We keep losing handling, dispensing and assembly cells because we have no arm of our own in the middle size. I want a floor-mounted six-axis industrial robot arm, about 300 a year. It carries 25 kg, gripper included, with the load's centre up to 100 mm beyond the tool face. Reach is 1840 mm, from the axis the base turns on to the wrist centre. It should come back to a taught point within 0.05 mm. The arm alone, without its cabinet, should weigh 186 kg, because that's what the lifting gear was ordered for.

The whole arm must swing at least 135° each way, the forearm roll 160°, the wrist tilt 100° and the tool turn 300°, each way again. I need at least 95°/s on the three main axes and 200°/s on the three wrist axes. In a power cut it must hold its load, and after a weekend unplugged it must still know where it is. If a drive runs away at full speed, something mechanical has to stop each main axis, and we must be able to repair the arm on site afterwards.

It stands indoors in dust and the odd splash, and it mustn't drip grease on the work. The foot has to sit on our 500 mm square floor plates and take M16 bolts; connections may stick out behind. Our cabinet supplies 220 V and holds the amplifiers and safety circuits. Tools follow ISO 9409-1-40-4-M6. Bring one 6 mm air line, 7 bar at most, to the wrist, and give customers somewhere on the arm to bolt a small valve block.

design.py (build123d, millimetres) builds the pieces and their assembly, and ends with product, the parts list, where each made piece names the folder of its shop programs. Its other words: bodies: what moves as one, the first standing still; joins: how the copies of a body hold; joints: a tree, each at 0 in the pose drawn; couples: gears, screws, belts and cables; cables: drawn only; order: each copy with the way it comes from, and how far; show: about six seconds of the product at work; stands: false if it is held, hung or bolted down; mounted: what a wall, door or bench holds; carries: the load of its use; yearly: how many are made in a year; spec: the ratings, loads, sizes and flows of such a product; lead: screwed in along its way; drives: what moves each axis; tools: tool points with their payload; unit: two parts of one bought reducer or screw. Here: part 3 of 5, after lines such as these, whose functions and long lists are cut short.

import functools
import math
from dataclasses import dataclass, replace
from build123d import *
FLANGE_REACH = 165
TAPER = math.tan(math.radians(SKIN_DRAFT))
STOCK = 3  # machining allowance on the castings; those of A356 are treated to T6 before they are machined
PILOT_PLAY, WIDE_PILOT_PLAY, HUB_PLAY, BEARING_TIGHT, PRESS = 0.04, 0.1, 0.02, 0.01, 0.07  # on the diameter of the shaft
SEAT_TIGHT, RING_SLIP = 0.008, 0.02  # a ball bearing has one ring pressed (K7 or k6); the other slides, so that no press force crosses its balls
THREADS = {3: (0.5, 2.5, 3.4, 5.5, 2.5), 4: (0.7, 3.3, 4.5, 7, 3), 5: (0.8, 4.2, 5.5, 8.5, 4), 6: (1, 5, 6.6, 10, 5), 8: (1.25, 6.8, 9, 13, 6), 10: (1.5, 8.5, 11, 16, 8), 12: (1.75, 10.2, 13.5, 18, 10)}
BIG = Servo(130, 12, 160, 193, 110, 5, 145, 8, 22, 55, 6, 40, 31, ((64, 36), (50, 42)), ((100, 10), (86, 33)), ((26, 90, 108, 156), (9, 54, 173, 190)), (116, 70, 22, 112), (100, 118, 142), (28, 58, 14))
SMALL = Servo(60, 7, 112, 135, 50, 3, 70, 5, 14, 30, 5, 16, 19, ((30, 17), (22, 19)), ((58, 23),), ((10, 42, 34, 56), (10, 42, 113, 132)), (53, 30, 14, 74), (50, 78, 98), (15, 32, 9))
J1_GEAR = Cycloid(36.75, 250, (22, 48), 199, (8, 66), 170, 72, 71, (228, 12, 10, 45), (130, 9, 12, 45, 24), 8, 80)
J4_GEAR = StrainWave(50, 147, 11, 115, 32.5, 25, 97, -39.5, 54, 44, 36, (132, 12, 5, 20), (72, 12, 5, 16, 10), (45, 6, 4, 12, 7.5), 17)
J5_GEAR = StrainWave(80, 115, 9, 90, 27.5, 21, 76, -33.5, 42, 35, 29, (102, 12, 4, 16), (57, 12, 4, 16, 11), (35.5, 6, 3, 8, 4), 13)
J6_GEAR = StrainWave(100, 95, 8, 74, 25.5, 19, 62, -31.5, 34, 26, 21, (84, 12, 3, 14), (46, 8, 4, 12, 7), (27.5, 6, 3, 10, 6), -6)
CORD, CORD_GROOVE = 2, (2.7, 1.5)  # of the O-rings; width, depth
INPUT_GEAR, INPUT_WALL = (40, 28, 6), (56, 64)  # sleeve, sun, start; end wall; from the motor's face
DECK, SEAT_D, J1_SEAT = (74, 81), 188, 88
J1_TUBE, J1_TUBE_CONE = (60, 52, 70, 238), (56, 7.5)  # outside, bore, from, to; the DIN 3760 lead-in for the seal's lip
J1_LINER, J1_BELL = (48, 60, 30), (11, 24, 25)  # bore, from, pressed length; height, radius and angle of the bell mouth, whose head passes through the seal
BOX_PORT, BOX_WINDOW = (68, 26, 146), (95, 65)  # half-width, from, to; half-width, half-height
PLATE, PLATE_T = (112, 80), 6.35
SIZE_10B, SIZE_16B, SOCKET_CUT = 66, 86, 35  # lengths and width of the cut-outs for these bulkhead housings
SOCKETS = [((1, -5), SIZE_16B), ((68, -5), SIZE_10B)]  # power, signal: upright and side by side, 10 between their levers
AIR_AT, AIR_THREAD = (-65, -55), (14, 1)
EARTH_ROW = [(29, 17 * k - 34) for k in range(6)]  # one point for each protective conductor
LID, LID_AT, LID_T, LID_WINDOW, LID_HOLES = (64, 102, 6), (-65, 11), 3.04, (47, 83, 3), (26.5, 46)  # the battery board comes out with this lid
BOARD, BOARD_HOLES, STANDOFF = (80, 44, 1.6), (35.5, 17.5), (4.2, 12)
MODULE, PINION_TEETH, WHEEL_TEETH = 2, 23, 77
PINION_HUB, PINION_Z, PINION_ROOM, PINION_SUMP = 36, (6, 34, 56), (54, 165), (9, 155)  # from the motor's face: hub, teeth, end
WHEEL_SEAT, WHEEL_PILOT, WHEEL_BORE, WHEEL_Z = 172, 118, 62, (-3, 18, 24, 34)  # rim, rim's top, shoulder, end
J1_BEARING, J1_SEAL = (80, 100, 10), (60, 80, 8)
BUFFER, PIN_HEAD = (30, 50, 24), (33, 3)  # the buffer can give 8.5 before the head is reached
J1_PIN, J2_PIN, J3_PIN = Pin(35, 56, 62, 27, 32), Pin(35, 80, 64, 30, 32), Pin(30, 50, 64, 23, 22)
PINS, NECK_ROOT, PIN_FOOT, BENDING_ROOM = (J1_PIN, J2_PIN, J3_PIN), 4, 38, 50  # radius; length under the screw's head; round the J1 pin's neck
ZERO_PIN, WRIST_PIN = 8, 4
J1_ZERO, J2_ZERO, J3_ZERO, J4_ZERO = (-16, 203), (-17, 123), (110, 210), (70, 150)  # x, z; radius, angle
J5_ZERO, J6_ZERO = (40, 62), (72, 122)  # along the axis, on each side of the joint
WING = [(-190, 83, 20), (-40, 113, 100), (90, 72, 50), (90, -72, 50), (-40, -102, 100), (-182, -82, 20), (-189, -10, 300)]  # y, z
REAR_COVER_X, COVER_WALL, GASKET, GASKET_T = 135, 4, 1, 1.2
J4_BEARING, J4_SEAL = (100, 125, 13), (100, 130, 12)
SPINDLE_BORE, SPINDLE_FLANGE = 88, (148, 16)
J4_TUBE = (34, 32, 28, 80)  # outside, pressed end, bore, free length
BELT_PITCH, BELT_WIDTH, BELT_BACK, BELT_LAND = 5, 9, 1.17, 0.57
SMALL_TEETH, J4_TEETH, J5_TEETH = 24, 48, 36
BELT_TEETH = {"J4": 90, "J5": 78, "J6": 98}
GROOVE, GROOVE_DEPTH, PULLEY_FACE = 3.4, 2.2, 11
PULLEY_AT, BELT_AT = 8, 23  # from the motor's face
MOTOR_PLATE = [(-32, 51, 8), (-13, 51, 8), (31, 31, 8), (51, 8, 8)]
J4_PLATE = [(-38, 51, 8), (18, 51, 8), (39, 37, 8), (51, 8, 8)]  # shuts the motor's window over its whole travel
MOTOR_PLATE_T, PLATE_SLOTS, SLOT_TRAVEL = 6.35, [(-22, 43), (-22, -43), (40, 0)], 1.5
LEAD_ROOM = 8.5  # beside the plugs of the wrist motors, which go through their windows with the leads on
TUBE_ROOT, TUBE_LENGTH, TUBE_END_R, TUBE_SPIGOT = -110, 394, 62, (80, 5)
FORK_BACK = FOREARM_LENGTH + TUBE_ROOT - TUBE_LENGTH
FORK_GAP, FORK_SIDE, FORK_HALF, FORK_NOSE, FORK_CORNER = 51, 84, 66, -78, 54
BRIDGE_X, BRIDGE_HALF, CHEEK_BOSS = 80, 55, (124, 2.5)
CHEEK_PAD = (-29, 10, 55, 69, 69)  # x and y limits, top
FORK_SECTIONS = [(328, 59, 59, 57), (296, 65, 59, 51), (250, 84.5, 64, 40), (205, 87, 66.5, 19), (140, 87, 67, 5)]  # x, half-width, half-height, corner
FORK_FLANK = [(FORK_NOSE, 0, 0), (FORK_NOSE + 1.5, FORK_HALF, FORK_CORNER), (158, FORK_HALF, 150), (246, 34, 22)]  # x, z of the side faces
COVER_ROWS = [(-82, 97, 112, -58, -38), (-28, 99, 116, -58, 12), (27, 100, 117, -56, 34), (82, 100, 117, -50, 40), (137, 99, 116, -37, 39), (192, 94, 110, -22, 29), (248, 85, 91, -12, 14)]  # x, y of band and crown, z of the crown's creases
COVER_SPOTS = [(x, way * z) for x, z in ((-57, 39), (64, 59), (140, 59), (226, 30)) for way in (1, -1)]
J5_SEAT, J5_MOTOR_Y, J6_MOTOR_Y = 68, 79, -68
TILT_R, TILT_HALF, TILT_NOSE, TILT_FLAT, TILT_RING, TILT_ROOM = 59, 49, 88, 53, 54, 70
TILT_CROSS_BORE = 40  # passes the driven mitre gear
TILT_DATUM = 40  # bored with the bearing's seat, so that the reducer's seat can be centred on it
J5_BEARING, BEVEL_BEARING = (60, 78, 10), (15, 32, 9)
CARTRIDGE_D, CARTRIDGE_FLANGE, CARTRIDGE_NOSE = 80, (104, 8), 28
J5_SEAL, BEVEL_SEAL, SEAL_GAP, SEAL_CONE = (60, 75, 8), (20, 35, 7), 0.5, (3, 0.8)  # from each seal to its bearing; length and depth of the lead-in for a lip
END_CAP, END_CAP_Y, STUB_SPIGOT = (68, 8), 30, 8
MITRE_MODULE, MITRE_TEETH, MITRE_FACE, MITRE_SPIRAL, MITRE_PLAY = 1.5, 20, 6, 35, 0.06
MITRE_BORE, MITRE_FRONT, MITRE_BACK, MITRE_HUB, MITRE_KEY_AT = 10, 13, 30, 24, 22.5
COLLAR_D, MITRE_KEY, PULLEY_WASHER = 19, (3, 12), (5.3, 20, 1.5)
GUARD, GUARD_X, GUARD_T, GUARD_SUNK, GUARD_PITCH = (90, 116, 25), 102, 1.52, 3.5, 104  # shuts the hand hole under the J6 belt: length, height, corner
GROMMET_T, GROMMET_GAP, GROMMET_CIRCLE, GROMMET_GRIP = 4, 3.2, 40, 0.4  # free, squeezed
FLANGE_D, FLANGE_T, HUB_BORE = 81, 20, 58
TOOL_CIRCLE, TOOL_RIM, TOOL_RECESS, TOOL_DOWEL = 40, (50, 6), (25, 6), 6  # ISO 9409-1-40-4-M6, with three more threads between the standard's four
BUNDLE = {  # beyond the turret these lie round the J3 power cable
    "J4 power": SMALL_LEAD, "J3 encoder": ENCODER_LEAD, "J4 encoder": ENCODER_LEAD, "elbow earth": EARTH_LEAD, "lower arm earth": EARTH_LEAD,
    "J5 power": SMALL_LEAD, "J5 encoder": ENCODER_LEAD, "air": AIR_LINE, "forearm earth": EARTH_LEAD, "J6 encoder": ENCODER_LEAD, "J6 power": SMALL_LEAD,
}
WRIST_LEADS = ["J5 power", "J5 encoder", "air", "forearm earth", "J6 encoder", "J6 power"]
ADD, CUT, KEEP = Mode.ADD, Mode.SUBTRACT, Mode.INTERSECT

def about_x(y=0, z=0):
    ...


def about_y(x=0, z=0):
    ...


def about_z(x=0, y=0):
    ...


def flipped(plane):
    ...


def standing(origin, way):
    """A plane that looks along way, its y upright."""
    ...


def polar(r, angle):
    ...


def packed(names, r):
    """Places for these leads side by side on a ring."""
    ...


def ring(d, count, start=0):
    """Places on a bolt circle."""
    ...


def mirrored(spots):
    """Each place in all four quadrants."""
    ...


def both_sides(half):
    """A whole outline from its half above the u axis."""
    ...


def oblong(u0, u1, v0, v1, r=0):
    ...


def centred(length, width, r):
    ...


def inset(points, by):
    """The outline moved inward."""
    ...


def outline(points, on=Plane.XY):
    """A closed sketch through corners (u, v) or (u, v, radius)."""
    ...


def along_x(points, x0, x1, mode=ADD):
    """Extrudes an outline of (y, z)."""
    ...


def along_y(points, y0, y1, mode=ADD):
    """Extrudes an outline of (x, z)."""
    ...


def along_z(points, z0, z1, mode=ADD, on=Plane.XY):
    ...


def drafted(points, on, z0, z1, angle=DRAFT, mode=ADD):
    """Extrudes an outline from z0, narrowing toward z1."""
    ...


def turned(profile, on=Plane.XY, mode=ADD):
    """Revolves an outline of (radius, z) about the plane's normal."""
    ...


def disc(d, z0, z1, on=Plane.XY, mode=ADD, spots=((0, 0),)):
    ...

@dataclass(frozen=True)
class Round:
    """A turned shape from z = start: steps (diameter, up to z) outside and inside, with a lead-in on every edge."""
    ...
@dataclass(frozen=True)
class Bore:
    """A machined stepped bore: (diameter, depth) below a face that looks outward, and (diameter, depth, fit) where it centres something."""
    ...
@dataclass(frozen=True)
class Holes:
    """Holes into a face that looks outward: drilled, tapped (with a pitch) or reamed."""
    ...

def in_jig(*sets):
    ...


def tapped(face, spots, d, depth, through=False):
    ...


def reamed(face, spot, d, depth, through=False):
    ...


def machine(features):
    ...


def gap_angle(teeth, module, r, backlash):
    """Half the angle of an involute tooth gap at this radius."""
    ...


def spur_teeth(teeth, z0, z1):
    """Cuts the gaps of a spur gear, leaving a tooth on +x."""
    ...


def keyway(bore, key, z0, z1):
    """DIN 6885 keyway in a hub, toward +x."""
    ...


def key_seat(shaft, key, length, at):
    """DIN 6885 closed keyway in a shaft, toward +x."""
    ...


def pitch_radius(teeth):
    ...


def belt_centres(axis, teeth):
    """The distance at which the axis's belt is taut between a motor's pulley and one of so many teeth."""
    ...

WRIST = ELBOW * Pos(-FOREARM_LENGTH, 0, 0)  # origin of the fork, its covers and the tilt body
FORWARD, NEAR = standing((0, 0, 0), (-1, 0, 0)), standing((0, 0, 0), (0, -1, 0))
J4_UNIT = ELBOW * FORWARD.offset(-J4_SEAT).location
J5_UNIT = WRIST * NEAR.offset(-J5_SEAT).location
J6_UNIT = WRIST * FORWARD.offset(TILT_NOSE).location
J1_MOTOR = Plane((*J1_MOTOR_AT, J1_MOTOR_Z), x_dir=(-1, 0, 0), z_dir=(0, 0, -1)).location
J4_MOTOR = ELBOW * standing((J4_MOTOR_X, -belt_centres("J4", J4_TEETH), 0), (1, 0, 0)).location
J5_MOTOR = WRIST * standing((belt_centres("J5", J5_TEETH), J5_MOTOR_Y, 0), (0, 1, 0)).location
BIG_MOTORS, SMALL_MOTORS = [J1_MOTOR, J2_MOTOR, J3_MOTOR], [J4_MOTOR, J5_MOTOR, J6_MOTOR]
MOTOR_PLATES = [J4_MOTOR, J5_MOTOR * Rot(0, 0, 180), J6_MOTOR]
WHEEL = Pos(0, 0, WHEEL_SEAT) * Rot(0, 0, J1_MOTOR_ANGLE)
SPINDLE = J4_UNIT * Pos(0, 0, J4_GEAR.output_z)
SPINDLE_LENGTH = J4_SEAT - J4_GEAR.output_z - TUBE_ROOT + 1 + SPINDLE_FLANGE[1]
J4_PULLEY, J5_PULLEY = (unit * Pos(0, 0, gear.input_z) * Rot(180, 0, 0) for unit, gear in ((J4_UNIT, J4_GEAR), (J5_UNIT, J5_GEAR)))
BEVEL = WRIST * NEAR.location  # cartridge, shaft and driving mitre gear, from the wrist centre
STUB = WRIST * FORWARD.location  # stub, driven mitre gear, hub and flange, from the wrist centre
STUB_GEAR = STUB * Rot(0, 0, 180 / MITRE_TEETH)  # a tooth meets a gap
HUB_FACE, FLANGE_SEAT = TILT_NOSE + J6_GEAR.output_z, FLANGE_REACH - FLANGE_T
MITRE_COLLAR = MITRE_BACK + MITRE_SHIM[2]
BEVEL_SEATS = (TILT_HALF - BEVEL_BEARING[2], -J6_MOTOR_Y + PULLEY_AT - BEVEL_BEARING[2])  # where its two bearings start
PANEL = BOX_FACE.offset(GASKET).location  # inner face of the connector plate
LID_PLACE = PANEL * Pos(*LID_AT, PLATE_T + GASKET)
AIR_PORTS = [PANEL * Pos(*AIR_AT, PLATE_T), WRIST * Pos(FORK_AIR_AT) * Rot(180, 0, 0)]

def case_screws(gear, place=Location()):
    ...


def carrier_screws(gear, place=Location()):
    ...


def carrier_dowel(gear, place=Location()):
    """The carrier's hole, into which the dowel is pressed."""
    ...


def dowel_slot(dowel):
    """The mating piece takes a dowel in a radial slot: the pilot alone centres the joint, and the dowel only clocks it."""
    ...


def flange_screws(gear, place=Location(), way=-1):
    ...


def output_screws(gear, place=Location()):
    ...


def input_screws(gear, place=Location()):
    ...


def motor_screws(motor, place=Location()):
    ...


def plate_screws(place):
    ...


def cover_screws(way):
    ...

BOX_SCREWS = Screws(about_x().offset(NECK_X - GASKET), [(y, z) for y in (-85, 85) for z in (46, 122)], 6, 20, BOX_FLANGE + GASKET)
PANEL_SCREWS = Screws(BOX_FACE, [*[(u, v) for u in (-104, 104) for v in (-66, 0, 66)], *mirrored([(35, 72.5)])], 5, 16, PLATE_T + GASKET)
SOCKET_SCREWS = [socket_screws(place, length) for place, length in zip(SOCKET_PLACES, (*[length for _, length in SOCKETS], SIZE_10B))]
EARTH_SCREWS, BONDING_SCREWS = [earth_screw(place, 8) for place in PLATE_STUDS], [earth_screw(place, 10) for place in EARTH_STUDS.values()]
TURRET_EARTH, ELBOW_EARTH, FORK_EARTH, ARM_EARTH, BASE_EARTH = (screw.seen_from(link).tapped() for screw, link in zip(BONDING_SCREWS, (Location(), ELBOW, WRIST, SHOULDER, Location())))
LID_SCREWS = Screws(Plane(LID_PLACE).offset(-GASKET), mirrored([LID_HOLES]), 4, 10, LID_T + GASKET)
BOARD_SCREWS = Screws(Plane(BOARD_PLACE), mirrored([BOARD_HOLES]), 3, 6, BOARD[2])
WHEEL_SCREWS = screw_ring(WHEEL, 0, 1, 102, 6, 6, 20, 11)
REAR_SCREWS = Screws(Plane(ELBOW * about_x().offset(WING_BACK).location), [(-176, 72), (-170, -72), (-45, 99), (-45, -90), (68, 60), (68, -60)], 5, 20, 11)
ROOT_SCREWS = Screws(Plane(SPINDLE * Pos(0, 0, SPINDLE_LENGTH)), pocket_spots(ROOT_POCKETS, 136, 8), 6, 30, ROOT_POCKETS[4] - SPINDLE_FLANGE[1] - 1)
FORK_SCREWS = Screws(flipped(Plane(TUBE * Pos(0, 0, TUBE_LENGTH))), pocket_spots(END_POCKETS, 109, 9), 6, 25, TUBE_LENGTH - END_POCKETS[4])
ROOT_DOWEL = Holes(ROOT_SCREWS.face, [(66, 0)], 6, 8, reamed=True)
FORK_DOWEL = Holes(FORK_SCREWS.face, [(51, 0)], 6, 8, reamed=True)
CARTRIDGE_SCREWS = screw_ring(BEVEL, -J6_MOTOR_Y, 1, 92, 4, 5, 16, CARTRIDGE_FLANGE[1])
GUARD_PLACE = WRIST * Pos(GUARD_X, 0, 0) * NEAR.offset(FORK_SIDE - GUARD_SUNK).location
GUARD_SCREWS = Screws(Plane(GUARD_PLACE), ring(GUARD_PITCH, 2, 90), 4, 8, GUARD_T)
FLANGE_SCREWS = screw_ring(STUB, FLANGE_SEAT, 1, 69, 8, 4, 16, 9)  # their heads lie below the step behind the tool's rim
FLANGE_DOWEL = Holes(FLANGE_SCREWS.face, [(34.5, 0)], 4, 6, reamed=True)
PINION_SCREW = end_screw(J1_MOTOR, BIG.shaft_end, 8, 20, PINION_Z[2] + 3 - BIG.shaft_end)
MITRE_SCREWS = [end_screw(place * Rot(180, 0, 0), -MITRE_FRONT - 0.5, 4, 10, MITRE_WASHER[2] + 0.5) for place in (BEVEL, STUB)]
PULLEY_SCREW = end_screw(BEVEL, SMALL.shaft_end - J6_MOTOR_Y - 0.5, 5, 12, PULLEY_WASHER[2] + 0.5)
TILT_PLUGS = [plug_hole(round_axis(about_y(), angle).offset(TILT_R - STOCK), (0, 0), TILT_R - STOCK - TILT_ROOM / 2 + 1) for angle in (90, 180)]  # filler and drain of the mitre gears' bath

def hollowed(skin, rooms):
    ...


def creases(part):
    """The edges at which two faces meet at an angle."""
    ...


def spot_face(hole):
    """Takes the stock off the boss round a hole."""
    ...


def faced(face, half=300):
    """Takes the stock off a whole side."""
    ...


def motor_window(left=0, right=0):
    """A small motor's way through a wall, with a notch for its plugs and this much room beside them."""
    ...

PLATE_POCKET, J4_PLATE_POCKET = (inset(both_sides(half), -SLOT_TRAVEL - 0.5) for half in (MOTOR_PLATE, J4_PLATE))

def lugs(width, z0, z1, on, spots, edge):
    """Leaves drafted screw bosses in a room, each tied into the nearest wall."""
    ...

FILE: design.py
def fork_section(x, w, h, r):
    """The flanks have draft from the parting at z = 0."""
    return both_sides([(-w - h * TAPER, 0), (-w, h, r), (w, h, r), (w + h * TAPER, 0)])


def between_cheeks(half):
    return both_sides([(-half, 0, 300), (-half - 80 * TAPER, 80), (half + 80 * TAPER, 80), (half, 0, 300)])


@functools.cache
def fork_skin():
    with BuildPart() as gap:  # between the cheeks, and a channel over the bridge
        along_y(both_sides([(-90, 80), (250, 80), (250, FORK_HALF + 2), (150, BRIDGE_HALF, 100), (BRIDGE_X + 1.2, BRIDGE_HALF, 26), (BRIDGE_X, 0, 300)]), -70, 70)
        along_x(between_cheeks(FORK_GAP + CHEEK_BOSS[1]), -100, 260, KEEP)
        fillet([edge for edge in creases(gap.part) if abs(edge.center().Y) > FORK_GAP and abs(edge.center().Z) < FORK_HALF and edge.center().X > 0], 5)
    with BuildPart() as bosses:  # inside the cheeks, round the J5 axis
        disc(CHEEK_BOSS[0], -FORK_GAP - 10, FORK_GAP + 10, about_y())
        along_x(between_cheeks(FORK_GAP), -100, 100, CUT)
    with BuildPart() as pad:  # for the user's valves
        drafted(oblong(152, 244, -42, 42, 9), Plane.XY, BRIDGE_HALF - 2, FORK_HALF - 1, 25)
        fillet(pad.faces().sort_by(Axis.Z)[-1].edges(), 3)
    with BuildPart() as skin:
        loft([outline(fork_section(*row), Plane.YZ.offset(row[0])) for row in FORK_SECTIONS])
        along_x(fork_section(*FORK_SECTIONS[-1]), FORK_NOSE - 1, FORK_SECTIONS[-1][0])
        along_y(both_sides([*FORK_FLANK[:2], (400, FORK_HALF)]), -100, 100, KEEP)
        turned([(0, 312), (TUBE_END_R - 6, 312), (TUBE_END_R, 322), (TUBE_END_R, FORK_BACK + STOCK - 1), (0, FORK_BACK + STOCK + 2)], about_x())
        add(gap.part, mode=CUT)
        add([bosses.part, pad.part])
        drafted(oblong(*CHEEK_PAD[:4], 3), Plane.XY, FORK_HALF - 2, CHEEK_PAD[4], 10)  # pad of the J5 zero
    return skin.part


FORK_MOTORS = [Plane(WRIST.inverse() * place) for place in SMALL_MOTORS[1:]]
FORK_PLATES = [Plane(WRIST.inverse() * place) for place in MOTOR_PLATES[1:]]


@functools.cache
def fork_rooms():
    section = lambda x, w, h, r: outline(oblong(-w, w, -h, h, r), Plane.YZ.offset(x))
    with BuildPart() as room:
        along_y(oblong(BRIDGE_X + 6, 234, -BRIDGE_HALF + 6, BRIDGE_HALF - 6, 14), J6_MOTOR_Y + 10, J5_MOTOR_Y - 10)
        loft([section(228, 57, 48, 14), section(262, 62, 50, 34), section(312, 38, 38, 37)], ruled=True)
        disc(TUBE_SPIGOT[0] - 2 * STOCK, 305, FORK_BACK + 35, about_x())
        for motor, window in zip(FORK_MOTORS, (motor_window(left=LEAD_ROOM), motor_window(right=LEAD_ROOM))):
            along_z(window, -14, 45, on=motor)
        along_y(oblong(62, 142, -46, 46, 16), -115, J6_MOTOR_Y + 11)  # hand holes, each opposite a motor's window
        along_y(oblong(177, 213, -44, 44, 10), J5_MOTOR_Y - 12, 115)
    with BuildPart() as bores:
        far, near = J5_SEAT - J5_GEAR.flange_t + STOCK, J6_MOTOR_Y - STOCK
        turned([(0, -115), (CARTRIDGE_FLANGE[0] / 2 - 2, -115), (CARTRIDGE_FLANGE[0] / 2 - 2, near), (CARTRIDGE_D / 2 - STOCK, near), (CARTRIDGE_D / 2 - STOCK, -5), (J5_GEAR.body / 2 - STOCK, 5), (J5_GEAR.body / 2 - STOCK, far), (J5_GEAR.flange_d / 2 - 2, far), (J5_GEAR.flange_d / 2 - 2, 115), (0, 115)], about_y())
    return [room.part, bores.part]


FORK_FAR = [
    Bore(about_y().offset(FORK_SIDE), ((J5_GEAR.flange_d + 1, FORK_SIDE - J5_SEAT + J5_GEAR.flange_t), (J5_GEAR.body, FORK_SIDE - FORK_GAP + 1, "H7"))),
    plate_screws(FORK_PLATES[0].location).tapped(through=10),
    cover_screws(1).seen_from(WRIST).tapped(),
    FORK_EARTH,
]
FORK_NEAR = [
    Bore(NEAR.offset(FORK_SIDE), ((CARTRIDGE_FLANGE[0] + 2, FORK_SIDE + J6_MOTOR_Y), (CARTRIDGE_D, FORK_SIDE - FORK_GAP + 1, "H7"))),
    CARTRIDGE_SCREWS.seen_from(WRIST).tapped(),
    plate_screws(FORK_PLATES[1].location).tapped(through=10),
    cover_screws(-1).seen_from(WRIST).tapped(),
    GUARD_SCREWS.seen_from(WRIST).tapped(),
]
GUARD_SEAT, GUARD_OUTLINE = Plane(WRIST.inverse() * GUARD_PLACE), centred(*GUARD)
FORK_AIR = Plane(WRIST.inverse() * AIR_PORTS[1])
FORK_BELOW = [Holes(FORK_AIR.offset(4), [(0, 0)], 22, 4, flat=True), Holes(FORK_AIR, [(0, 0)], AIR_THREAD[0], 15, AIR_THREAD[1], through=True)]
FORK_JIG = in_jig(flange_screws(J5_GEAR, J5_UNIT).seen_from(WRIST).tapped(through=J5_SEAT - J5_GEAR.flange_t - FORK_GAP), reamed(about_z().offset(CHEEK_PAD[4]), (0, J5_ZERO[1]), WRIST_PIN, 5))
FORK_BEHIND = [Bore(about_x().offset(FORK_BACK), ((TUBE_SPIGOT[0], TUBE_SPIGOT[1] + GROMMET_GAP, "H7"),)), FORK_SCREWS.seen_from(WRIST).tapped(), FORK_DOWEL.seen_from(WRIST)]


def make_wrist_fork():
    with BuildPart() as fork:
        add(hollowed(fork_skin(), fork_rooms()))
        for face in (about_y().offset(FORK_SIDE), NEAR.offset(FORK_SIDE), about_x().offset(FORK_BACK)):
            faced(face, 400)
        for plate in FORK_PLATES:
            along_z(PLATE_POCKET, 0, 25, CUT, plate)
        along_z(inset(GUARD_OUTLINE, -0.5), 0, GUARD_SUNK, CUT, GUARD_SEAT)
        machine(FORK_FAR + FORK_NEAR + FORK_BEHIND + FORK_BELOW + FORK_JIG)
    return fork.part


def cover_rim(way):
    return standing((0, way * (FORK_SIDE + GASKET), 0), (0, way, 0))


def cover_body(way, wall=0):
    """A side cover: a band, then bevels up to a crown that sweeps from low in front to high behind."""
    rim, half = FORK_SIDE + GASKET - STOCK - wall, FORK_HALF + 3
    section = lambda band, crown, low, top: [(way * y, z, r) for y, z, r in ((rim - 2, -half, 0), (band, -half, 0), (crown, low, 8), (crown, top, 8), (band, half, 0), (rim - 2, half, 0))]
    with BuildPart() as body:
        loft([outline(inset(section(band, crown, low, top), wall), Plane.YZ.offset(x)) for x, band, crown, low, top in COVER_ROWS])
        drafted(inset(both_sides(FORK_FLANK), wall), Plane.XZ, -way * rim, -way * 120, mode=KEEP)
    return body.part


def cover_edge(way):
    return [(-way * x, z, r) for x, z, r in both_sides(FORK_FLANK)]


def side_cover_rooms(way):
    with BuildPart() as room:
        add(cover_body(way, COVER_WALL))
        lugs(11, -STOCK - COVER_WALL - 1, 35, cover_rim(way), cover_screws(way).spots, cover_edge(way))
    return [room.part]


def side_cover_cuts(way):
    screws = replace(cover_screws(way), face=cover_rim(way), grip=cover_screws(way).grip - GASKET)
    return [screws.seats(27), screws.clearance()]


def make_left_cover():
    with BuildPart() as cover:
        add(hollowed(cover_body(-1), side_cover_rooms(-1)))
        faced(flipped(cover_rim(-1)))
        machine(side_cover_cuts(-1))
    return cover.part


def make_right_cover():
    with BuildPart() as cover:
        add(make_left_cover())
        mirror(about=Plane.XZ, mode=Mode.REPLACE)
    return cover.part


@functools.cache
def tilt_skin():
    with BuildPart() as skin:
        turned([(0, -TILT_HALF - STOCK), (TILT_R - 1, -TILT_HALF - STOCK), (TILT_R, 0), (TILT_R - 1, TILT_HALF + STOCK), (0, TILT_HALF + STOCK)], about_y())
        along_x(both_sides([(-TILT_HALF + 1, TILT_FLAT - 14), (-TILT_HALF + 13, TILT_FLAT - 1), (0, TILT_FLAT), (TILT_HALF - 13, TILT_FLAT - 1), (TILT_HALF - 1, TILT_FLAT - 14)]), -TILT_NOSE + 1, -10)
        along_z(both_sides([(1 - TILT_NOSE, 0), (2.5 - TILT_NOSE, 60), (70, 60)]), -70, 70, KEEP)  # draft on the front
        turned([(0, -TILT_NOSE - STOCK - 2), (TILT_RING, -TILT_NOSE - STOCK + 1), (TILT_RING, -TILT_NOSE + 5), (TILT_HALF - 3, -TILT_NOSE + 11), (0, -TILT_NOSE + 11)], about_x())
    return skin.part


TILT_J5, TILT_J6 = output_screws(J5_GEAR, J5_UNIT).seen_from(WRIST), flange_screws(J6_GEAR, J6_UNIT, 1).seen_from(WRIST)
TILT_FLOOR = J5_SEAT - J5_GEAR.output_z - TILT_J5.grip


@functools.cache
def tilt_rooms():
    with BuildPart() as room:
        cap_r = END_CAP[0] / 2 - STOCK  # the cone down to it leads the end cap into its H7 seat
        turned([(0, -80), (TILT_ROOM / 2, -80), (TILT_ROOM / 2, CAP_MOUTH - 2), (cap_r, CAP_MOUTH + 4), (cap_r, TILT_FLOOR - STOCK), (17, TILT_FLOOR - STOCK), (17, 80), (0, 80)], about_y())
        turned([(0, -120), (J6_GEAR.body / 2 - STOCK, -120), (J6_GEAR.body / 2 - STOCK, -58, 3), (TILT_CROSS_BORE / 2, -58), (TILT_CROSS_BORE / 2, -10), (0, -10)], about_x())
    return [room.part]


CAP_MOUTH = END_CAP_Y - END_CAP[1] - 1
TILT_NEAR = [
    Bore(NEAR.offset(TILT_HALF), ((J5_BEARING[1] - SEAT_TIGHT, J5_BEARING[2], "K7"), (J5_SEAL[1], J5_BEARING[2] + SEAL_GAP + J5_SEAL[2], "H7"))),
    Bore(NEAR.offset(-CAP_MOUTH), ((END_CAP[0], END_CAP_Y - CAP_MOUTH), (END_CAP[0] - 2.5, TILT_FLOOR - CAP_MOUTH), (TILT_DATUM, TILT_FLOOR + TILT_J5.grip + 1 - CAP_MOUTH))),
]
TILT_FAR = [Bore(about_y().offset(TILT_HALF), ((J5_GEAR.output_d, TILT_HALF - J5_SEAT + J5_GEAR.output_z, "H7"),)), TILT_J5.clearance()]
TILT_AHEAD = [Bore(FORWARD.offset(TILT_NOSE), ((J6_GEAR.body, J6_GEAR.depth + 1, "H7"),)), TILT_J6.tapped()]
TILT_PLUG_SEATS = [spot_face(port) for port, _ in TILT_PLUGS]
TILT_JIG = in_jig(*TILT_PLUGS[0], *TILT_PLUGS[1], reamed(about_z().offset(TILT_R), (0, J5_ZERO[0]), WRIST_PIN, 8), reamed(flipped(about_z().offset(-TILT_FLAT)), (-J6_ZERO[0], 0), WRIST_PIN, 7))


def make_tilt_body():
    with BuildPart() as body:
        add(hollowed(tilt_skin(), tilt_rooms()))
        for side in (about_y(), NEAR):
            disc(2 * TILT_R + 2, TILT_HALF, TILT_HALF + STOCK + 1, side, CUT)
        faced(FORWARD.offset(TILT_NOSE))
        machine(TILT_NEAR + TILT_FAR + TILT_AHEAD + TILT_PLUG_SEATS + TILT_JIG)
    return body.part


# ---- Turned, geared and laser-cut pieces
def turned_piece(shape, holes=()):
    with BuildPart() as piece:
        shape.turn()
        machine(holes)
    return piece.part


J1_TUBE_SHAPE = Round(J1_TUBE[2], ((J1_TUBE[0] + PRESS, J1_TUBE[3]),), ((J1_TUBE[1], J1_TUBE[3]),))


LINER_TOP = J1_TUBE[3] + J1_BELL[0]
LINER_SHAPE = Round(J1_LINER[1], ((J1_TUBE[1] - 0.4, J1_TUBE[3] - J1_LINER[2]), (J1_TUBE[1] + 2 * PRESS, J1_TUBE[3]), (J1_TUBE_CONE[0], LINER_TOP)), ((J1_LINER[0], LINER_TOP),))


def bell_mouth():
    """Radius and z, from 1 over the liner's top down into its bore."""
    r, (height, radius, angle) = J1_LINER[0] / 2, J1_BELL
    return [(r + (height / 2 + 1) * math.tan(math.radians(angle)), LINER_TOP + 1), (r, LINER_TOP - height / 2, radius), (r, LINER_TOP - 2 * height)]


def make_j1_cable_liner():  # keeps the harness off the steel, from under the deck to over the tube's rim
    mouth = bell_mouth()
    with BuildPart() as liner:
        LINER_SHAPE.turn()
        turned([(0, mouth[0][1]), *mouth, (0, mouth[-1][1])], mode=CUT)
    return liner.part


def make_j1_cable_tube():
    (tip, run), ((outside, end),) = J1_TUBE_CONE, J1_TUBE_SHAPE.outside
    with BuildPart() as tube:
        J1_TUBE_SHAPE.turn()
        turned([(tip / 2, end), (outside / 2, end - run), (outside / 2, end)], mode=CUT)
    return tube.part


PINION_SHAPE = Round(PINION_Z[0], ((PINION_HUB, PINION_Z[1]), (MODULE * (PINION_TEETH + 2), PINION_Z[2])), ((BIG.shaft, PINION_Z[2]),))


def make_j1_pinion():
    with BuildPart() as pinion:
        PINION_SHAPE.turn()
        spur_teeth(PINION_TEETH, *PINION_Z[1:])
        keyway(BIG.shaft, BIG.key, PINION_Z[0], PINION_Z[2])
    return pinion.part


WHEEL_SHAPE = Round(WHEEL_Z[0], ((MODULE * (WHEEL_TEETH + 2), WHEEL_Z[1]), (J1_BEARING[0] + 6, WHEEL_Z[2]), (J1_BEARING[0] + BEARING_TIGHT, WHEEL_Z[3])), ((WHEEL_PILOT, 0), (WHEEL_BORE, WHEEL_Z[3])))
WHEEL_HOLES = [WHEEL_SCREWS.seen_from(WHEEL).seats(WHEEL_Z[1] - WHEEL_SCREWS.grip), WHEEL_SCREWS.seen_from(WHEEL).clearance()]


def make_j1_centre_gear():
    with BuildPart() as wheel:
        WHEEL_SHAPE.turn()
        spur_teeth(WHEEL_TEETH, *WHEEL_Z[:2])
        machine(WHEEL_HOLES)
    return wheel.part


SPINDLE_WALL = J4_GEAR.output_screws[4]
SPINDLE_SHAPE = Round(
    -2,
    ((J4_BEARING[0] - 0.4, SPINDLE_LENGTH - 48), (J4_BEARING[0] - RING_SLIP, SPINDLE_LENGTH - SPINDLE_FLANGE[1]), (SPINDLE_FLANGE[0] - WIDE_PILOT_PLAY, SPINDLE_LENGTH)),
    ((J4_GEAR.output_d, 0), (J4_GEAR.shaft + 4, 2), (J4_TUBE[1], SPINDLE_WALL), (SPINDLE_BORE, SPINDLE_LENGTH)),
)
SPINDLE_REAR = [output_screws(J4_GEAR, J4_UNIT).seen_from(SPINDLE).clearance()]
SPINDLE_FRONT = [ROOT_SCREWS.seen_from(SPINDLE).tapped(through=SPINDLE_FLANGE[1]), ROOT_DOWEL.seen_from(SPINDLE), reamed(about_z().offset(SPINDLE_LENGTH), polar(*J4_ZERO), WRIST_PIN, SPINDLE_FLANGE[1], through=True)]


def make_j4_spindle():
    return turned_piece(SPINDLE_SHAPE, SPINDLE_REAR + SPINDLE_FRONT)


J4_TUBE_SHAPE = Round(-J4_TUBE[3], ((J4_TUBE[0], 2), (J4_TUBE[1] + PRESS, SPINDLE_WALL)), ((J4_TUBE[2], SPINDLE_WALL),))


def make_j4_cable_tube():
    return turned_piece(J4_TUBE_SHAPE)


def pulley_d(teeth):
    return 2 * (pitch_radius(teeth) - BELT_LAND)


def belt_grooves(teeth, z0, z1):
    """Cuts the grooves for a round-tooth belt, one on +x."""
    with BuildSketch(Plane.XY.offset(z0)) as grooves:
        with PolarLocations(pulley_d(teeth) / 2, teeth):
            SlotOverall(2 * GROOVE_DEPTH, GROOVE)
    extrude(grooves.sketch, z1 - z0, dir=(0, 0, 1), mode=CUT)


def pulley_shape(gear, teeth, unit, motor, bore):
    """A large pulley, centred on a reducer's input end and in line with the motor's pulley."""
    middle = -((unit * Pos(0, 0, gear.input_z)).inverse() * motor * Pos(0, 0, BELT_AT)).position.Z
    circle, _, d, _, grip = gear.input_screws
    end = middle + PULLEY_FACE / 2
    heads = ((circle + THREADS[d][3] + 2, end),) if end > grip + 0.1 else ()
    return Round(end - PULLEY_FACE, ((pulley_d(teeth), end),), ((gear.input_d, 0), (bore, grip), *heads))


J4_PULLEY_SHAPE = pulley_shape(J4_GEAR, J4_TEETH, J4_UNIT, J4_MOTOR, J4_GEAR.bore)
J5_PULLEY_SHAPE = pulley_shape(J5_GEAR, J5_TEETH, J5_UNIT, J5_MOTOR, 0)
J4_PULLEY_HOLES, J5_PULLEY_HOLES = input_screws(J4_GEAR, J4_UNIT).seen_from(J4_PULLEY).clearance(), input_screws(J5_GEAR, J5_UNIT).seen_from(J5_PULLEY).clearance()


def large_pulley(shape, teeth, holes):
    with BuildPart() as pulley:
        shape.turn()
        belt_grooves(teeth, shape.start, shape.end)
        holes.cut()
    return pulley.part


def make_j4_pulley():
    return large_pulley(J4_PULLEY_SHAPE, J4_TEETH, J4_PULLEY_HOLES)


def make_j5_pulley():
    return large_pulley(J5_PULLEY_SHAPE, J5_TEETH, J5_PULLEY_HOLES)


MOTOR_PLATE_THREADS = tapped(about_z().offset(MOTOR_PLATE_T), motor_screws(SMALL).spots, SMALL.bolt, MOTOR_PLATE_T, through=True)
MOTOR_PLATE_BORE, SLOT_WIDTH = SMALL.pilot + 0.3, THREADS[5][2]


def slotted_plate(half):
    with BuildPart() as plate:
        with BuildSketch():
            add(outline(both_sides(half)))
            Circle(MOTOR_PLATE_BORE / 2, mode=CUT)
            with Locations(*PLATE_SLOTS):  # the belt is tightened along these
                SlotCenterToCenter(2 * SLOT_TRAVEL, SLOT_WIDTH, mode=CUT)
        extrude(amount=MOTOR_PLATE_T)
        MOTOR_PLATE_THREADS.cut()
    return plate.part


def make_motor_plate():
    return slotted_plate(MOTOR_PLATE)


def make_j4_motor_plate():
    return slotted_plate(J4_PLATE)


def make_belt_guard():  # keeps the J5 motor's leads off the J6 belt
    with BuildPart() as guard:
        along_z(GUARD_OUTLINE, 0, GUARD_T)
        GUARD_SCREWS.seen_from(GUARD_PLACE).clearance().cut()
    return guard.part


CARTRIDGE_END = CARTRIDGE_FLANGE[1] - J6_MOTOR_Y
CARTRIDGE_SHAPE = Round(  # the J5 bearing floats on it, 1 clear of the shoulder
    CARTRIDGE_NOSE,
    ((J5_BEARING[0] - RING_SLIP, TILT_HALF + 1), (CARTRIDGE_D - 8, FORK_GAP), (CARTRIDGE_D - PILOT_PLAY, -J6_MOTOR_Y), (CARTRIDGE_FLANGE[0], CARTRIDGE_END)),
    ((BEVEL_SEAL[1], BEVEL_SEATS[0] - SEAL_GAP), (BEVEL_BEARING[1] - SEAT_TIGHT, BEVEL_SEATS[0] + BEVEL_BEARING[2]), (BEVEL_BEARING[1] - 4, BEVEL_SEATS[1]), (BEVEL_BEARING[1] - SEAT_TIGHT, CARTRIDGE_END)),
    lip=0,
)
CARTRIDGE_HOLES = [CARTRIDGE_SCREWS.seen_from(BEVEL).clearance(), tapped(about_z().offset(CARTRIDGE_END), ring(92, 2), 5, CARTRIDGE_FLANGE[1], through=True)]  # two screws in these threads jack it out


def make_bevel_cartridge():
    return turned_piece(CARTRIDGE_SHAPE, CARTRIDGE_HOLES)


BEVEL_SHAFT_SHAPE = Round(MITRE_FRONT + 0.5, ((MITRE_BORE - HUB_PLAY, MITRE_COLLAR), (BEVEL_SEAL[0], BEVEL_SEATS[0]), (BEVEL_BEARING[0] - RING_SLIP, CARTRIDGE_END - 1), (SMALL.shaft - HUB_PLAY, SMALL.shaft_end - J6_MOTOR_Y - 0.5)), lip=1)
MITRE_SEAT = (MITRE_BORE, *MITRE_KEY, MITRE_KEY_AT)
PULLEY_SEAT = (SMALL.shaft, SMALL.key, SMALL.key_length, SMALL.key_at - J6_MOTOR_Y)
MITRE_THREAD, PULLEY_THREAD = in_jig(*[screw.seen_from(BEVEL).tapped() for screw in (MITRE_SCREWS[0], PULLEY_SCREW)])


def make_bevel_shaft():
    with BuildPart() as shaft:
        BEVEL_SHAFT_SHAPE.turn()
        key_seat(*MITRE_SEAT)
        key_seat(*PULLEY_SEAT)
        machine([MITRE_THREAD, PULLEY_THREAD])
    return shaft.part


SPACER_SHAPE = Round(BEVEL_SEATS[0] + BEVEL_BEARING[2], ((COLLAR_D + 0.5, BEVEL_SEATS[1]),), ((BEVEL_BEARING[0] + 0.2, BEVEL_SEATS[1]),))  # the pulley's screw clamps both inner rings through it


def make_bevel_spacer():
    return turned_piece(SPACER_SHAPE)


STUB_SEAT = TILT_NOSE + J6_GEAR.input_z
STUB_SHAPE = Round(MITRE_FRONT + 0.5, ((MITRE_BORE - HUB_PLAY, MITRE_COLLAR), (COLLAR_D, STUB_SEAT - J6_GEAR.input_screws[4]), (J6_GEAR.input_d + 1, STUB_SEAT), (J6_GEAR.bore - PILOT_PLAY, STUB_SEAT + STUB_SPIGOT)))
STUB_RING_Z = STUB_SEAT + STUB_SPIGOT / 2
J6_INPUT = J6_UNIT * Rot(0, 0, 180 / MITRE_TEETH)
STUB_HOLES = [input_screws(J6_GEAR, J6_INPUT).seen_from(STUB_GEAR).clearance()]


def make_bevel_stub():
    with BuildPart() as stub:
        STUB_SHAPE.turn()
        cord_groove(J6_GEAR.bore, STUB_RING_Z)
        key_seat(*MITRE_SEAT)
        machine([MITRE_THREAD, *STUB_HOLES])
    return stub.part


HUB_SHAPE = Round(HUB_FACE - 7, ((FLANGE_D, FLANGE_SEAT),), ((J6_GEAR.body + 2, HUB_FACE - 2), (J6_GEAR.output_d, HUB_FACE), (J6_GEAR.shaft + 4, HUB_FACE + J6_GEAR.output_screws[4]), (HUB_BORE, FLANGE_SEAT)))
HUB_HOLES = in_jig(output_screws(J6_GEAR, J6_UNIT).seen_from(STUB).clearance(), FLANGE_SCREWS.seen_from(STUB).tapped(), FLANGE_DOWEL.seen_from(STUB), reamed(Plane.XZ.offset(FLANGE_D / 2), (0, J6_ZERO[1]), WRIST_PIN, 6))


def make_output_hub():
    return turned_piece(HUB_SHAPE, HUB_HOLES)


FLANGE_SHAPE = Round(FLANGE_SEAT - 3, ((HUB_BORE - PILOT_PLAY, FLANGE_SEAT), (FLANGE_D, FLANGE_REACH - TOOL_RIM[1]), (TOOL_RIM[0] - HUB_PLAY, FLANGE_REACH)), ((0, FLANGE_REACH - TOOL_RECESS[1]), (TOOL_RECESS[0], FLANGE_REACH)))
TOOL_FACE, TOOL_SPOTS = about_z().offset(FLANGE_REACH), ring(TOOL_CIRCLE, 8, 90)
FLANGE_FRONT = [
    FLANGE_SCREWS.seen_from(STUB).seats(FLANGE_T - TOOL_RIM[1] - FLANGE_SCREWS.grip),
    FLANGE_SCREWS.seen_from(STUB).clearance(),
    tapped(TOOL_FACE, TOOL_SPOTS[1:], 6, 12),
    Holes(TOOL_FACE, TOOL_SPOTS[:1], TOOL_DOWEL, 8, reamed=True),
]
FLANGE_SLOT = dowel_slot(FLANGE_DOWEL.seen_from(STUB))


def make_tool_flange():
    return turned_piece(FLANGE_SHAPE, [*FLANGE_FRONT, FLANGE_SLOT])


PIN_END = BUFFER[2] + PIN_HEAD[1]

def yielding_blank(pin):
    """The pin before its neck and recess are cut. The buffer is pushed over the head, and sits between it and a collar."""
    return Round(pin.foot, ((pin.shank - PILOT_PLAY, 4 - pin.neck_length), (PIN_HEAD[0], 0), (BUFFER[0] - PILOT_PLAY, BUFFER[2]), (PIN_HEAD[0], PIN_END)), ((THREADS[8][2], PIN_END),))


def pin_recess(pin):
    return Bore(about_z().offset(PIN_END), ((THREADS[8][3] + 1, PIN_END - pin.foot - PIN_FOOT, "H13"),))


def neck_groove(pin):
    """Radius and z, from the collar down a 30 degree slope, along the neck and round its root up to the shank."""
    r, collar, shank, root = pin.neck / 2, PIN_HEAD[0] / 2 + 0.5, pin.shank / 2 + 0.5, 1.5 - pin.neck_length
    return [(collar, -1.5), (r, -1.5 - (collar - r) * math.sqrt(3)), (r, root, NECK_ROOT), (shank, root - shank + r)]


def yielding_pin(pin):
    with BuildPart() as piece:
        yielding_blank(pin).turn()
        turned([*neck_groove(pin), (pin.shank, -1.5)], mode=CUT)
        pin_recess(pin).cut()
    return piece.part


def make_j1_stop_pin():
    return yielding_pin(J1_PIN)


def make_j2_stop_pin():
    return yielding_pin(J2_PIN)


def make_stop_pin():
    return yielding_pin(J3_PIN)


PLATE_TOP = about_z().offset(PLATE_T)
PLATE_OUTLINE = oblong(-PLATE[0], PLATE[0], -PLATE[1], PLATE[1], 10)
PLATE_WINDOWS = [[(u + du, v + dv, r) for du, dv, r in centred(*size)] for (u, v), size in (*[(at, (SOCKET_CUT, length, 2)) for at, length in SOCKETS], (LID_AT, LID_WINDOW))]
PLATE_BOLT_HOLES = Holes(PLATE_TOP, PANEL_SCREWS.spots, THREADS[PANEL_SCREWS.d][2], PLATE_T, through=True)
PLATE_HOLES = [
    *[screws.seen_from(PANEL).tapped(through=PLATE_T) for screws in (*SOCKET_SCREWS[:2], LID_SCREWS)],
    tapped(PLATE_TOP, EARTH_ROW, EARTH_SCREWS[0].d, PLATE_T, through=True),
    Holes(PLATE_TOP, [AIR_AT], AIR_THREAD[0], PLATE_T, AIR_THREAD[1], through=True),
]


def make_connector_plate():
    with BuildPart() as plate:
        along_z(PLATE_OUTLINE, 0, PLATE_T)
        for window in PLATE_WINDOWS:
            along_z(window, 0, PLATE_T, CUT)
        machine([PLATE_BOLT_HOLES, *PLATE_HOLES])
    return plate.part


STANDOFF_HOLES = Holes(about_z().offset(LID_T), mirrored([BOARD_HOLES[::-1]]), STANDOFF[0], LID_T, through=True)


def make_battery_lid():
    with BuildPart() as lid:
        along_z(centred(*LID), 0, LID_T)
        machine([LID_SCREWS.seen_from(LID_PLACE).clearance(), STANDOFF_HOLES])
    return lid.part


BOARD_PLUGS, BOARD_HOLE = [(10 * k - 25, 17) for k in range(6)], 3.2
CELL_AT, CELL_PEGS = (0, -12), (23.25, 6, 2.64)  # AA holder; its two pegs


def make_battery_board():
    with BuildPart() as board:
        with BuildSketch():
            Rectangle(*BOARD[:2])
            with Locations(*BOARD_SCREWS.spots):
                Circle(BOARD_HOLE / 2, mode=CUT)
            with Locations(*[(CELL_AT[0] + way * CELL_PEGS[0], CELL_AT[1] - way * CELL_PEGS[1]) for way in (1, -1)]):
                Circle(CELL_PEGS[2] / 2, mode=CUT)
        extrude(amount=BOARD[2])
    return board.part


GASKET_WIDTH, GASKET_EYE = 5, 13
SIDE_GASKET = (inset(both_sides(FORK_FLANK), 0.5), COVER_SPOTS, THREADS[4][2])
REAR_GASKET = (inset(WING, 0.5), REAR_SCREWS.spots, THREADS[5][2])


def gasket(edge, spots, hole):
    """A flat band with an eye at each screw, at its free thickness."""
    with BuildPart() as band:
        with BuildSketch():
            add(outline(inset(edge, GASKET_WIDTH)))
            with Locations(*spots):
                Circle(GASKET_EYE / 2 + hole - 4, mode=CUT)
                Circle(hole / 2)
        along_z(edge, 0, GASKET_T)
        extrude(amount=GASKET_T, mode=CUT)
    return band.part


def make_side_gasket():
    return gasket(*SIDE_GASKET)


def make_rear_gasket():
    return gasket(*REAR_GASKET)


def frame_gasket(edge, window, screws):
    with BuildPart() as frame:
        along_z(edge, 0, GASKET_T)
        along_z(window, 0, GASKET_T, CUT)
        disc(THREADS[screws.d][2], 0, GASKET_T, mode=CUT, spots=screws.spots)
    return frame.part


def make_box_gasket():
    port = oblong(-BOX_PORT[0], BOX_PORT[0], *BOX_PORT[1:], 10)
    return frame_gasket(oblong(-BOX_PORT[0] - 26, BOX_PORT[0] + 26, BOX_PORT[1] - 10, BOX_PORT[2] + 10, 15), port, BOX_SCREWS)


def make_plate_gasket():
    return frame_gasket(PLATE_OUTLINE, oblong(-BOX_WINDOW[0], BOX_WINDOW[0], -BOX_WINDOW[1], BOX_WINDOW[1], 12), PANEL_SCREWS)


def make_lid_gasket():
    return frame_gasket(centred(*LID), centred(*LID_WINDOW), LID_SCREWS)


GROMMET_HOLES = packed(WRIST_LEADS, GROMMET_CIRCLE / 2)


def make_fork_grommet():  # grips each cable, and shuts the wrist off from the forearm
    with BuildPart() as grommet:
        with BuildSketch():
            Circle(TUBE_SPIGOT[0] / 2 - 0.5)
            for name, spot in GROMMET_HOLES.items():  # the fitter slits each to the rim
                with Locations(spot):
                    Circle((BUNDLE[name] - GROMMET_GRIP) / 2, mode=CUT)
        extrude(amount=GROMMET_T)
    return grommet.part


# ---- Bought: servo motors
def rectangle(d0, d1, z0, z1):
    """The section of a plain ring."""
    return oblong(d0 / 2, d1 / 2, z0, z1)


def ring_piece(*sections):
    with BuildPart() as piece:
        for section in sections:
            turned(section)
    return piece.part


def cord_groove(d, z):
    width, depth = CORD_GROOVE
    turned(rectangle(d - 2 * depth, d + 1, z - width / 2, z + width / 2), mode=CUT)


def motor_bearing_seats(motor):
    return [(-motor.bearing[2] - 1, -1), (2 - motor.body, 2 - motor.body + motor.bearing[2])]


def make_motor_case(motor):
    half = motor.side / 2
    quarter = [*motor.corner, *[(v, u) for u, v in reversed(motor.corner)]]
    section = [tuple(Vector(u, v).rotate(Axis.Z, turn))[:2] for turn in (0, 90, 180, 270) for u, v in quarter]
    front, rear = motor_bearing_seats(motor)
    with BuildPart() as case:
        along_z(oblong(-half, half, -half, half, motor.side / 11), -motor.flange_t, 0)
        along_z(section, -motor.body, -motor.flange_t)
        disc(motor.pilot, 0, motor.pilot_h)
        for d, length in motor.caps:
            turned([(0, -motor.body), (d / 2, -motor.body), (d / 2, -motor.body - length, 1.5), (0, -motor.body - length)])
        for width, height, z0, z1 in motor.plugs:
            drafted(oblong(-width, width, -z1, -z0, width / 4), Plane.XZ, 26 - height, -height, 4)
        if motor is SMALL:
            for way in (1, -1):  # grooves along the sides
                for v in (-12, 12):
                    along_z(oblong(way * (half - 1), way * half, v - 1, v + 1), 6 - motor.body, -12, CUT)
        else:
            d, length = motor.caps[-1]
            for k in range(1, 5):  # ribs round the encoder's cap
                turned(rectangle(d - 3, d + 1, 5 * k - motor.body - length - 1, 5 * k - motor.body - length + 1), mode=CUT)
            disc(10, -motor.body, -motor.flange_t, spots=mirrored([(half - 6.5, 36), (36, half - 6.5)]))  # beads beside the screws' channels
            disc(26, 60, 100, about_y(0, -132))  # lid of the terminal box
            disc(7, -motor.body - 4, -motor.body, spots=ring(110, 4, 45))  # screws of the end cap
            cord_groove(motor.pilot, motor.pilot_h / 2)
            for turn in (0, 180, 270):  # cooling ribs
                for v in (-28, -22, -16, 16, 22, 28):
                    along_z(oblong(half - 2.5, half, v - 1.25, v + 1.25), 8 - motor.body, -20, CUT, Plane(Rot(0, 0, turn)))
        disc(motor.stator[0], rear[1] + 1, front[0] - 1, mode=CUT)
        disc(motor.bearing[1], rear[0], front[1], mode=CUT)
        disc(motor.bearing[0] + 0.8, -motor.body - 2, motor.pilot_h, mode=CUT)
        disc(motor.caps[-1][0] - 6, 3 - motor.length, -motor.body - 2, mode=CUT)
        motor_screws(motor).clearance().cut()
    return case.part


def make_motor_stator(motor):
    outside, bore, z0, z1 = motor.stator
    turns = (z1 - z0) / 8
    return ring_piece(rectangle(bore, outside, -z1 + turns, -z0 - turns), rectangle(bore + 4, outside - 6, -z1, -z0))


def rotor_thread():
    return PINION_SCREW.seen_from(J1_MOTOR).tapped()


def make_motor_rotor(motor):
    _, bore, z0, z1 = motor.stator
    turns, journal = (z1 - z0) / 8, motor.bearing[0] - 0.06
    with BuildPart() as rotor:
        Round(10 - motor.length, ((8, -motor.body - 1), (journal, -z1 + turns), (bore - 1.2, -z0 - turns), (journal, motor.pilot_h + 1), (motor.shaft - HUB_PLAY, motor.shaft_end))).turn()
        key_seat(motor.shaft, motor.key, motor.key_length, motor.key_at)
        if motor is BIG:
            rotor_thread().cut()
    return rotor.part


def make_motor_bearings(motor):
    return ring_piece(*[rectangle(*motor.bearing[:2], *seat) for seat in motor_bearing_seats(motor)])


def make_motor_brake(motor):
    d, z0, _ = motor.brake
    bore, wall = motor.bearing[0] + 0.8, motor_bearing_seats(motor)[1][1] + 1
    return ring_piece([(bore / 2, wall), (d / 2, wall), (d / 2, -z0 - 8), (d / 2 - 5, -z0 - 8), (d / 2 - 5, -z0 - 3), (d / 2, -z0 - 3), (d / 2, -z0), (bore / 2, -z0)])


def make_motor_encoder(motor):
    d, top = 0.7 * motor.caps[-1][0], -motor.body - 2
    return ring_piece(rectangle(8.8, d, top - 9, top), rectangle(8.8, 14, top - 12, top - 9), rectangle(8.8, d + 2, top - 13.6, top - 12))


# ---- Bought: reducers, whose teeth, discs and pins are not drawn
def main_bearing_seats(gear):
    return [(gear.case[0] + 2, gear.case[0] + 14), (gear.case[1] - 14, gear.case[1] - 2)]


def case_ring_z(gear):
    return gear.flange[1] + 6


def make_cycloid_case(gear):
    with BuildPart() as case:
        Round(gear.case[0], ((gear.pilot - PILOT_PLAY, gear.flange[0]), (gear.flange_d, gear.flange[1]), (gear.pilot - PILOT_PLAY, gear.case[1])), ((gear.carrier + 0.9, gear.case[1]),)).turn()
        for seat in main_bearing_seats(gear):
            turned(rectangle(gear.carrier, gear.carrier + 10, *seat), mode=CUT)
        cord_groove(gear.pilot, case_ring_z(gear))
        case_screws(gear).clearance().cut()
    return case.part


def make_cycloid_bearings(gear):
    return ring_piece(*[rectangle(gear.carrier - 10, gear.carrier + 10, *seat) for seat in main_bearing_seats(gear)])


def make_cycloid_carrier(gear):
    sleeve, sun, _ = INPUT_GEAR
    bore = ((gear.centre, 50), (93, gear.length)) if gear is J1_GEAR else ((gear.centre, 16), (sun + 0.9, gear.length - 20), (sleeve + 0.9, gear.length))
    width, depth = CORD_GROOVE
    with BuildPart() as carrier:
        Round(0, ((gear.carrier - PILOT_PLAY, gear.length),), bore).turn()
        for z0, z1 in main_bearing_seats(gear):
            turned(rectangle(gear.carrier - 10.06, gear.carrier + 1, z0 - 0.03, z1 + 0.03), mode=CUT)
        turned(rectangle(gear.face_ring + CORD - width, gear.face_ring + CORD + width, 0, depth), mode=CUT)
        machine([carrier_screws(gear).tapped(), carrier_dowel(gear)])
    return carrier.part


J1_INPUT_THREADS = WHEEL_SCREWS.seen_from(WHEEL).tapped(through=10)


def make_j1_reducer_input():
    start = J1_SEAT + 51 - WHEEL_SEAT
    return turned_piece(Round(start, ((92, -10), (WHEEL_PILOT - PILOT_PLAY, 0)), ((WHEEL_BORE + 4, 0),)), [J1_INPUT_THREADS])


def make_input_gear(unit, motor):
    sleeve, sun, start = INPUT_GEAR
    end = (motor.inverse() * unit).position.Z - 6
    with BuildPart() as gear:
        Round(start, ((sleeve, INPUT_WALL[1]), (sun, end)), ((BIG.shaft, INPUT_WALL[0]), (THREADS[8][2], INPUT_WALL[1]), (THREADS[8][3] + 2, end))).turn()
        keyway(BIG.shaft, BIG.key, start, BIG.shaft_end)
    return gear.part


def make_wave_housing(gear):
    body = gear.body - PILOT_PLAY
    with BuildPart() as housing:
        Round(-gear.depth, ((body, 0), (gear.flange_d, gear.flange_t), (body, gear.output_z - 3)), ((gear.shaft + 0.9, 2), (gear.output_d + 0.9, gear.output_z - 3))).turn()
        cord_groove(gear.body, gear.ring_z)
        flange_screws(gear).clearance().cut()
    return housing.part


def make_wave_output(gear):
    return turned_piece(Round(2.3, ((gear.output_d - PILOT_PLAY, gear.output_z),), ((gear.shaft + 0.9, gear.output_z),)), [output_screws(gear).tapped()])


def wave_input_threads(gear):
    return replace(input_screws(gear).tapped(), depth=5.5, through=True)


def make_wave_input(gear):
    return turned_piece(Round(gear.input_z, ((gear.input_d - PILOT_PLAY, -gear.depth - 0.4), (gear.shaft, gear.output_z + 1)), ((gear.bore, gear.output_z + 1),)), [wave_input_threads(gear)])


# ---- Bought: belts, pulleys and mitre gears
PULLEY_HUB, SET_SCREW = (27, 8), (5, 6)
SET_SCREW_THREAD = tapped(about_y(0, PULLEY_AT + PULLEY_HUB[1] / 2 + 0.5).offset(PULLEY_HUB[0] / 2), [(0, 0)], SET_SCREW[0], (PULLEY_HUB[0] - SMALL.shaft) / 2 + 1, through=True)
SET_SCREW_PLACE = SET_SCREW_THREAD.places((SMALL.shaft - HUB_PLAY - PULLEY_HUB[0]) / 2 + SET_SCREW[1])[0]


def make_small_pulley():
    low, top, end = BELT_AT - PULLEY_FACE / 2, BELT_AT + PULLEY_FACE / 2, SMALL.shaft_end
    with BuildPart() as pulley:
        Round(PULLEY_AT, ((COLLAR_D + 1, PULLEY_AT + 1), (PULLEY_HUB[0], PULLEY_AT + PULLEY_HUB[1]), (42, low), (pulley_d(SMALL_TEETH), top), (42, end)), ((SMALL.shaft, end),)).turn()
        belt_grooves(SMALL_TEETH, low, top)
        keyway(SMALL.shaft, SMALL.key, PULLEY_AT, end)
        SET_SCREW_THREAD.cut()
    return pulley.part


def make_j6_pulley():  # without flanges, so that the belt slides on
    low, end = PULLEY_AT + PULLEY_HUB[1], SMALL.shaft_end
    with BuildPart() as pulley:
        Round(PULLEY_AT, ((COLLAR_D + 1, PULLEY_AT + 1), (PULLEY_HUB[0], low), (pulley_d(SMALL_TEETH), end)), ((SMALL.shaft, end),)).turn()
        belt_grooves(SMALL_TEETH, low, end)
        keyway(SMALL.shaft, SMALL.key, PULLEY_AT, end)
    return pulley.part


def make_belt(axis, teeth):
    """A belt round the motor's pulley at the origin and a pulley of so many teeth toward +x."""
    small, large, centres = pitch_radius(SMALL_TEETH), pitch_radius(teeth), belt_centres(axis, teeth)
    lean = math.degrees(math.asin((large - small) / centres))
    wrap, run = small * math.radians(90 - lean), centres * math.cos(math.radians(lean))

    def point(s, h):
        """So far along the pitch line from the motor's end, and h outside it."""
        along = min(max(s - wrap, 0), run)
        angle = 180 - math.degrees(min(s, wrap) / small + max(s - wrap - run, 0) / large)
        return Vector(*polar(small + h, angle)) + Vector(*polar(along, lean)) if along < run else Vector(centres, 0) + Vector(*polar(large + h, angle))

    half, tip, count = 1.4, -BELT_LAND - 2, BELT_TEETH[axis] // 2
    with BuildPart() as belt:
        with BuildSketch(Plane.XY.offset(BELT_AT - BELT_WIDTH / 2)):
            with BuildLine():
                ThreePointArc(*[point(s, BELT_BACK) for s in (0, wrap / 2, wrap)])
                Line(point(wrap, BELT_BACK), point(wrap + run, BELT_BACK))
                ThreePointArc(*[point(s, BELT_BACK) for s in (wrap + run, wrap + run + 10)], (centres + large + BELT_BACK, 0))
                mirror(about=Plane.XZ)
            make_face()
            with BuildLine():
                for s in range(0, count * BELT_PITCH, BELT_PITCH):
                    Line(point(s + half, -BELT_LAND), point(s + BELT_PITCH - half, -BELT_LAND))
                    if s:
                        ThreePointArc(point(s - half, -BELT_LAND), point(s, tip), point(s + half, -BELT_LAND))
                mirror(about=Plane.XZ)
                for end, x in ((point(half, -BELT_LAND), -small - tip), (point(count * BELT_PITCH - half, -BELT_LAND), centres + large + tip)):
                    ThreePointArc(end, (x, 0), (end.X, -end.Y))
            make_face(mode=CUT)
        extrude(amount=BELT_WIDTH)
    return belt.part


def make_mitre_gear(hand):
    cone, m = MITRE_MODULE * MITRE_TEETH / 2 * math.sqrt(2), MITRE_MODULE
    toe = 1 - MITRE_FACE / cone
    on_back = lambda h, scale=1: (scale * (cone + h) / math.sqrt(2), scale * (cone - h) / math.sqrt(2))
    flank = [polar(cone + h, gap_angle(2 * cone / m, m, cone + h, MITRE_PLAY)) for h in (-1.25 * m, 0, 1.2 * m)]

    def gap(scale):
        spiral = Rot(0, 0, hand * math.degrees(math.sqrt(2) * math.tan(math.radians(MITRE_SPIRAL)) * math.log(2 * scale / (1 + toe))))
        with BuildSketch(Plane(spiral * Plane((0, 0, scale * cone * math.sqrt(2)), x_dir=(1, 0, -1), z_dir=(1, 0, 1)).location)) as section:
            with BuildLine():
                ThreePointArc(*[(scale * u, scale * v) for u, v in flank])
                for u, v in (flank[0], flank[-1]):
                    Line((scale * u, scale * v), (scale * u, 0))
                mirror(about=Plane.XZ)
            make_face()
        return section.sketch

    with BuildPart() as cutter:
        loft([gap(toe - 0.05 + k * (1.1 - toe) / 3) for k in range(4)])
    with BuildPart() as gear:
        heel = on_back(-2 * m)
        turned([(MITRE_BORE / 2, MITRE_FRONT), (2 * toe * cone / math.sqrt(2) - MITRE_FRONT, MITRE_FRONT), on_back(m, toe), on_back(m), heel, (MITRE_HUB / 2, heel[1]), (MITRE_HUB / 2, MITRE_BACK), (MITRE_BORE / 2, MITRE_BACK)])
        with PolarLocations(0, MITRE_TEETH):
            add(cutter.part, mode=CUT)
        keyway(MITRE_BORE, MITRE_KEY[0], MITRE_FRONT, MITRE_BACK)
    return gear.part


# ---- Bought: bearings, seals, fasteners and fittings
def make_bearing_ring(bore, outside, width, outer):
    pitch, ball = (bore + outside) / 2, (outside - bore) / 4
    edge = pitch + (0.6 if outer else -0.7) * ball
    with BuildPart() as race:
        Round(0, ((outside if outer else edge, width),), ((edge if outer else bore, width),)).turn()
        if outer:  # with the balls, their cage and the shields
            turned(rectangle(pitch - 0.7 * ball + 0.1, edge + 1, 1, width - 1))
        with Locations((0, 0, width / 2)):  # the balls run in the inner ring's deep groove
            Torus(pitch / 2, ball / 2 + 0.05 * (not outer), mode=ADD if outer else CUT)
    return race.part
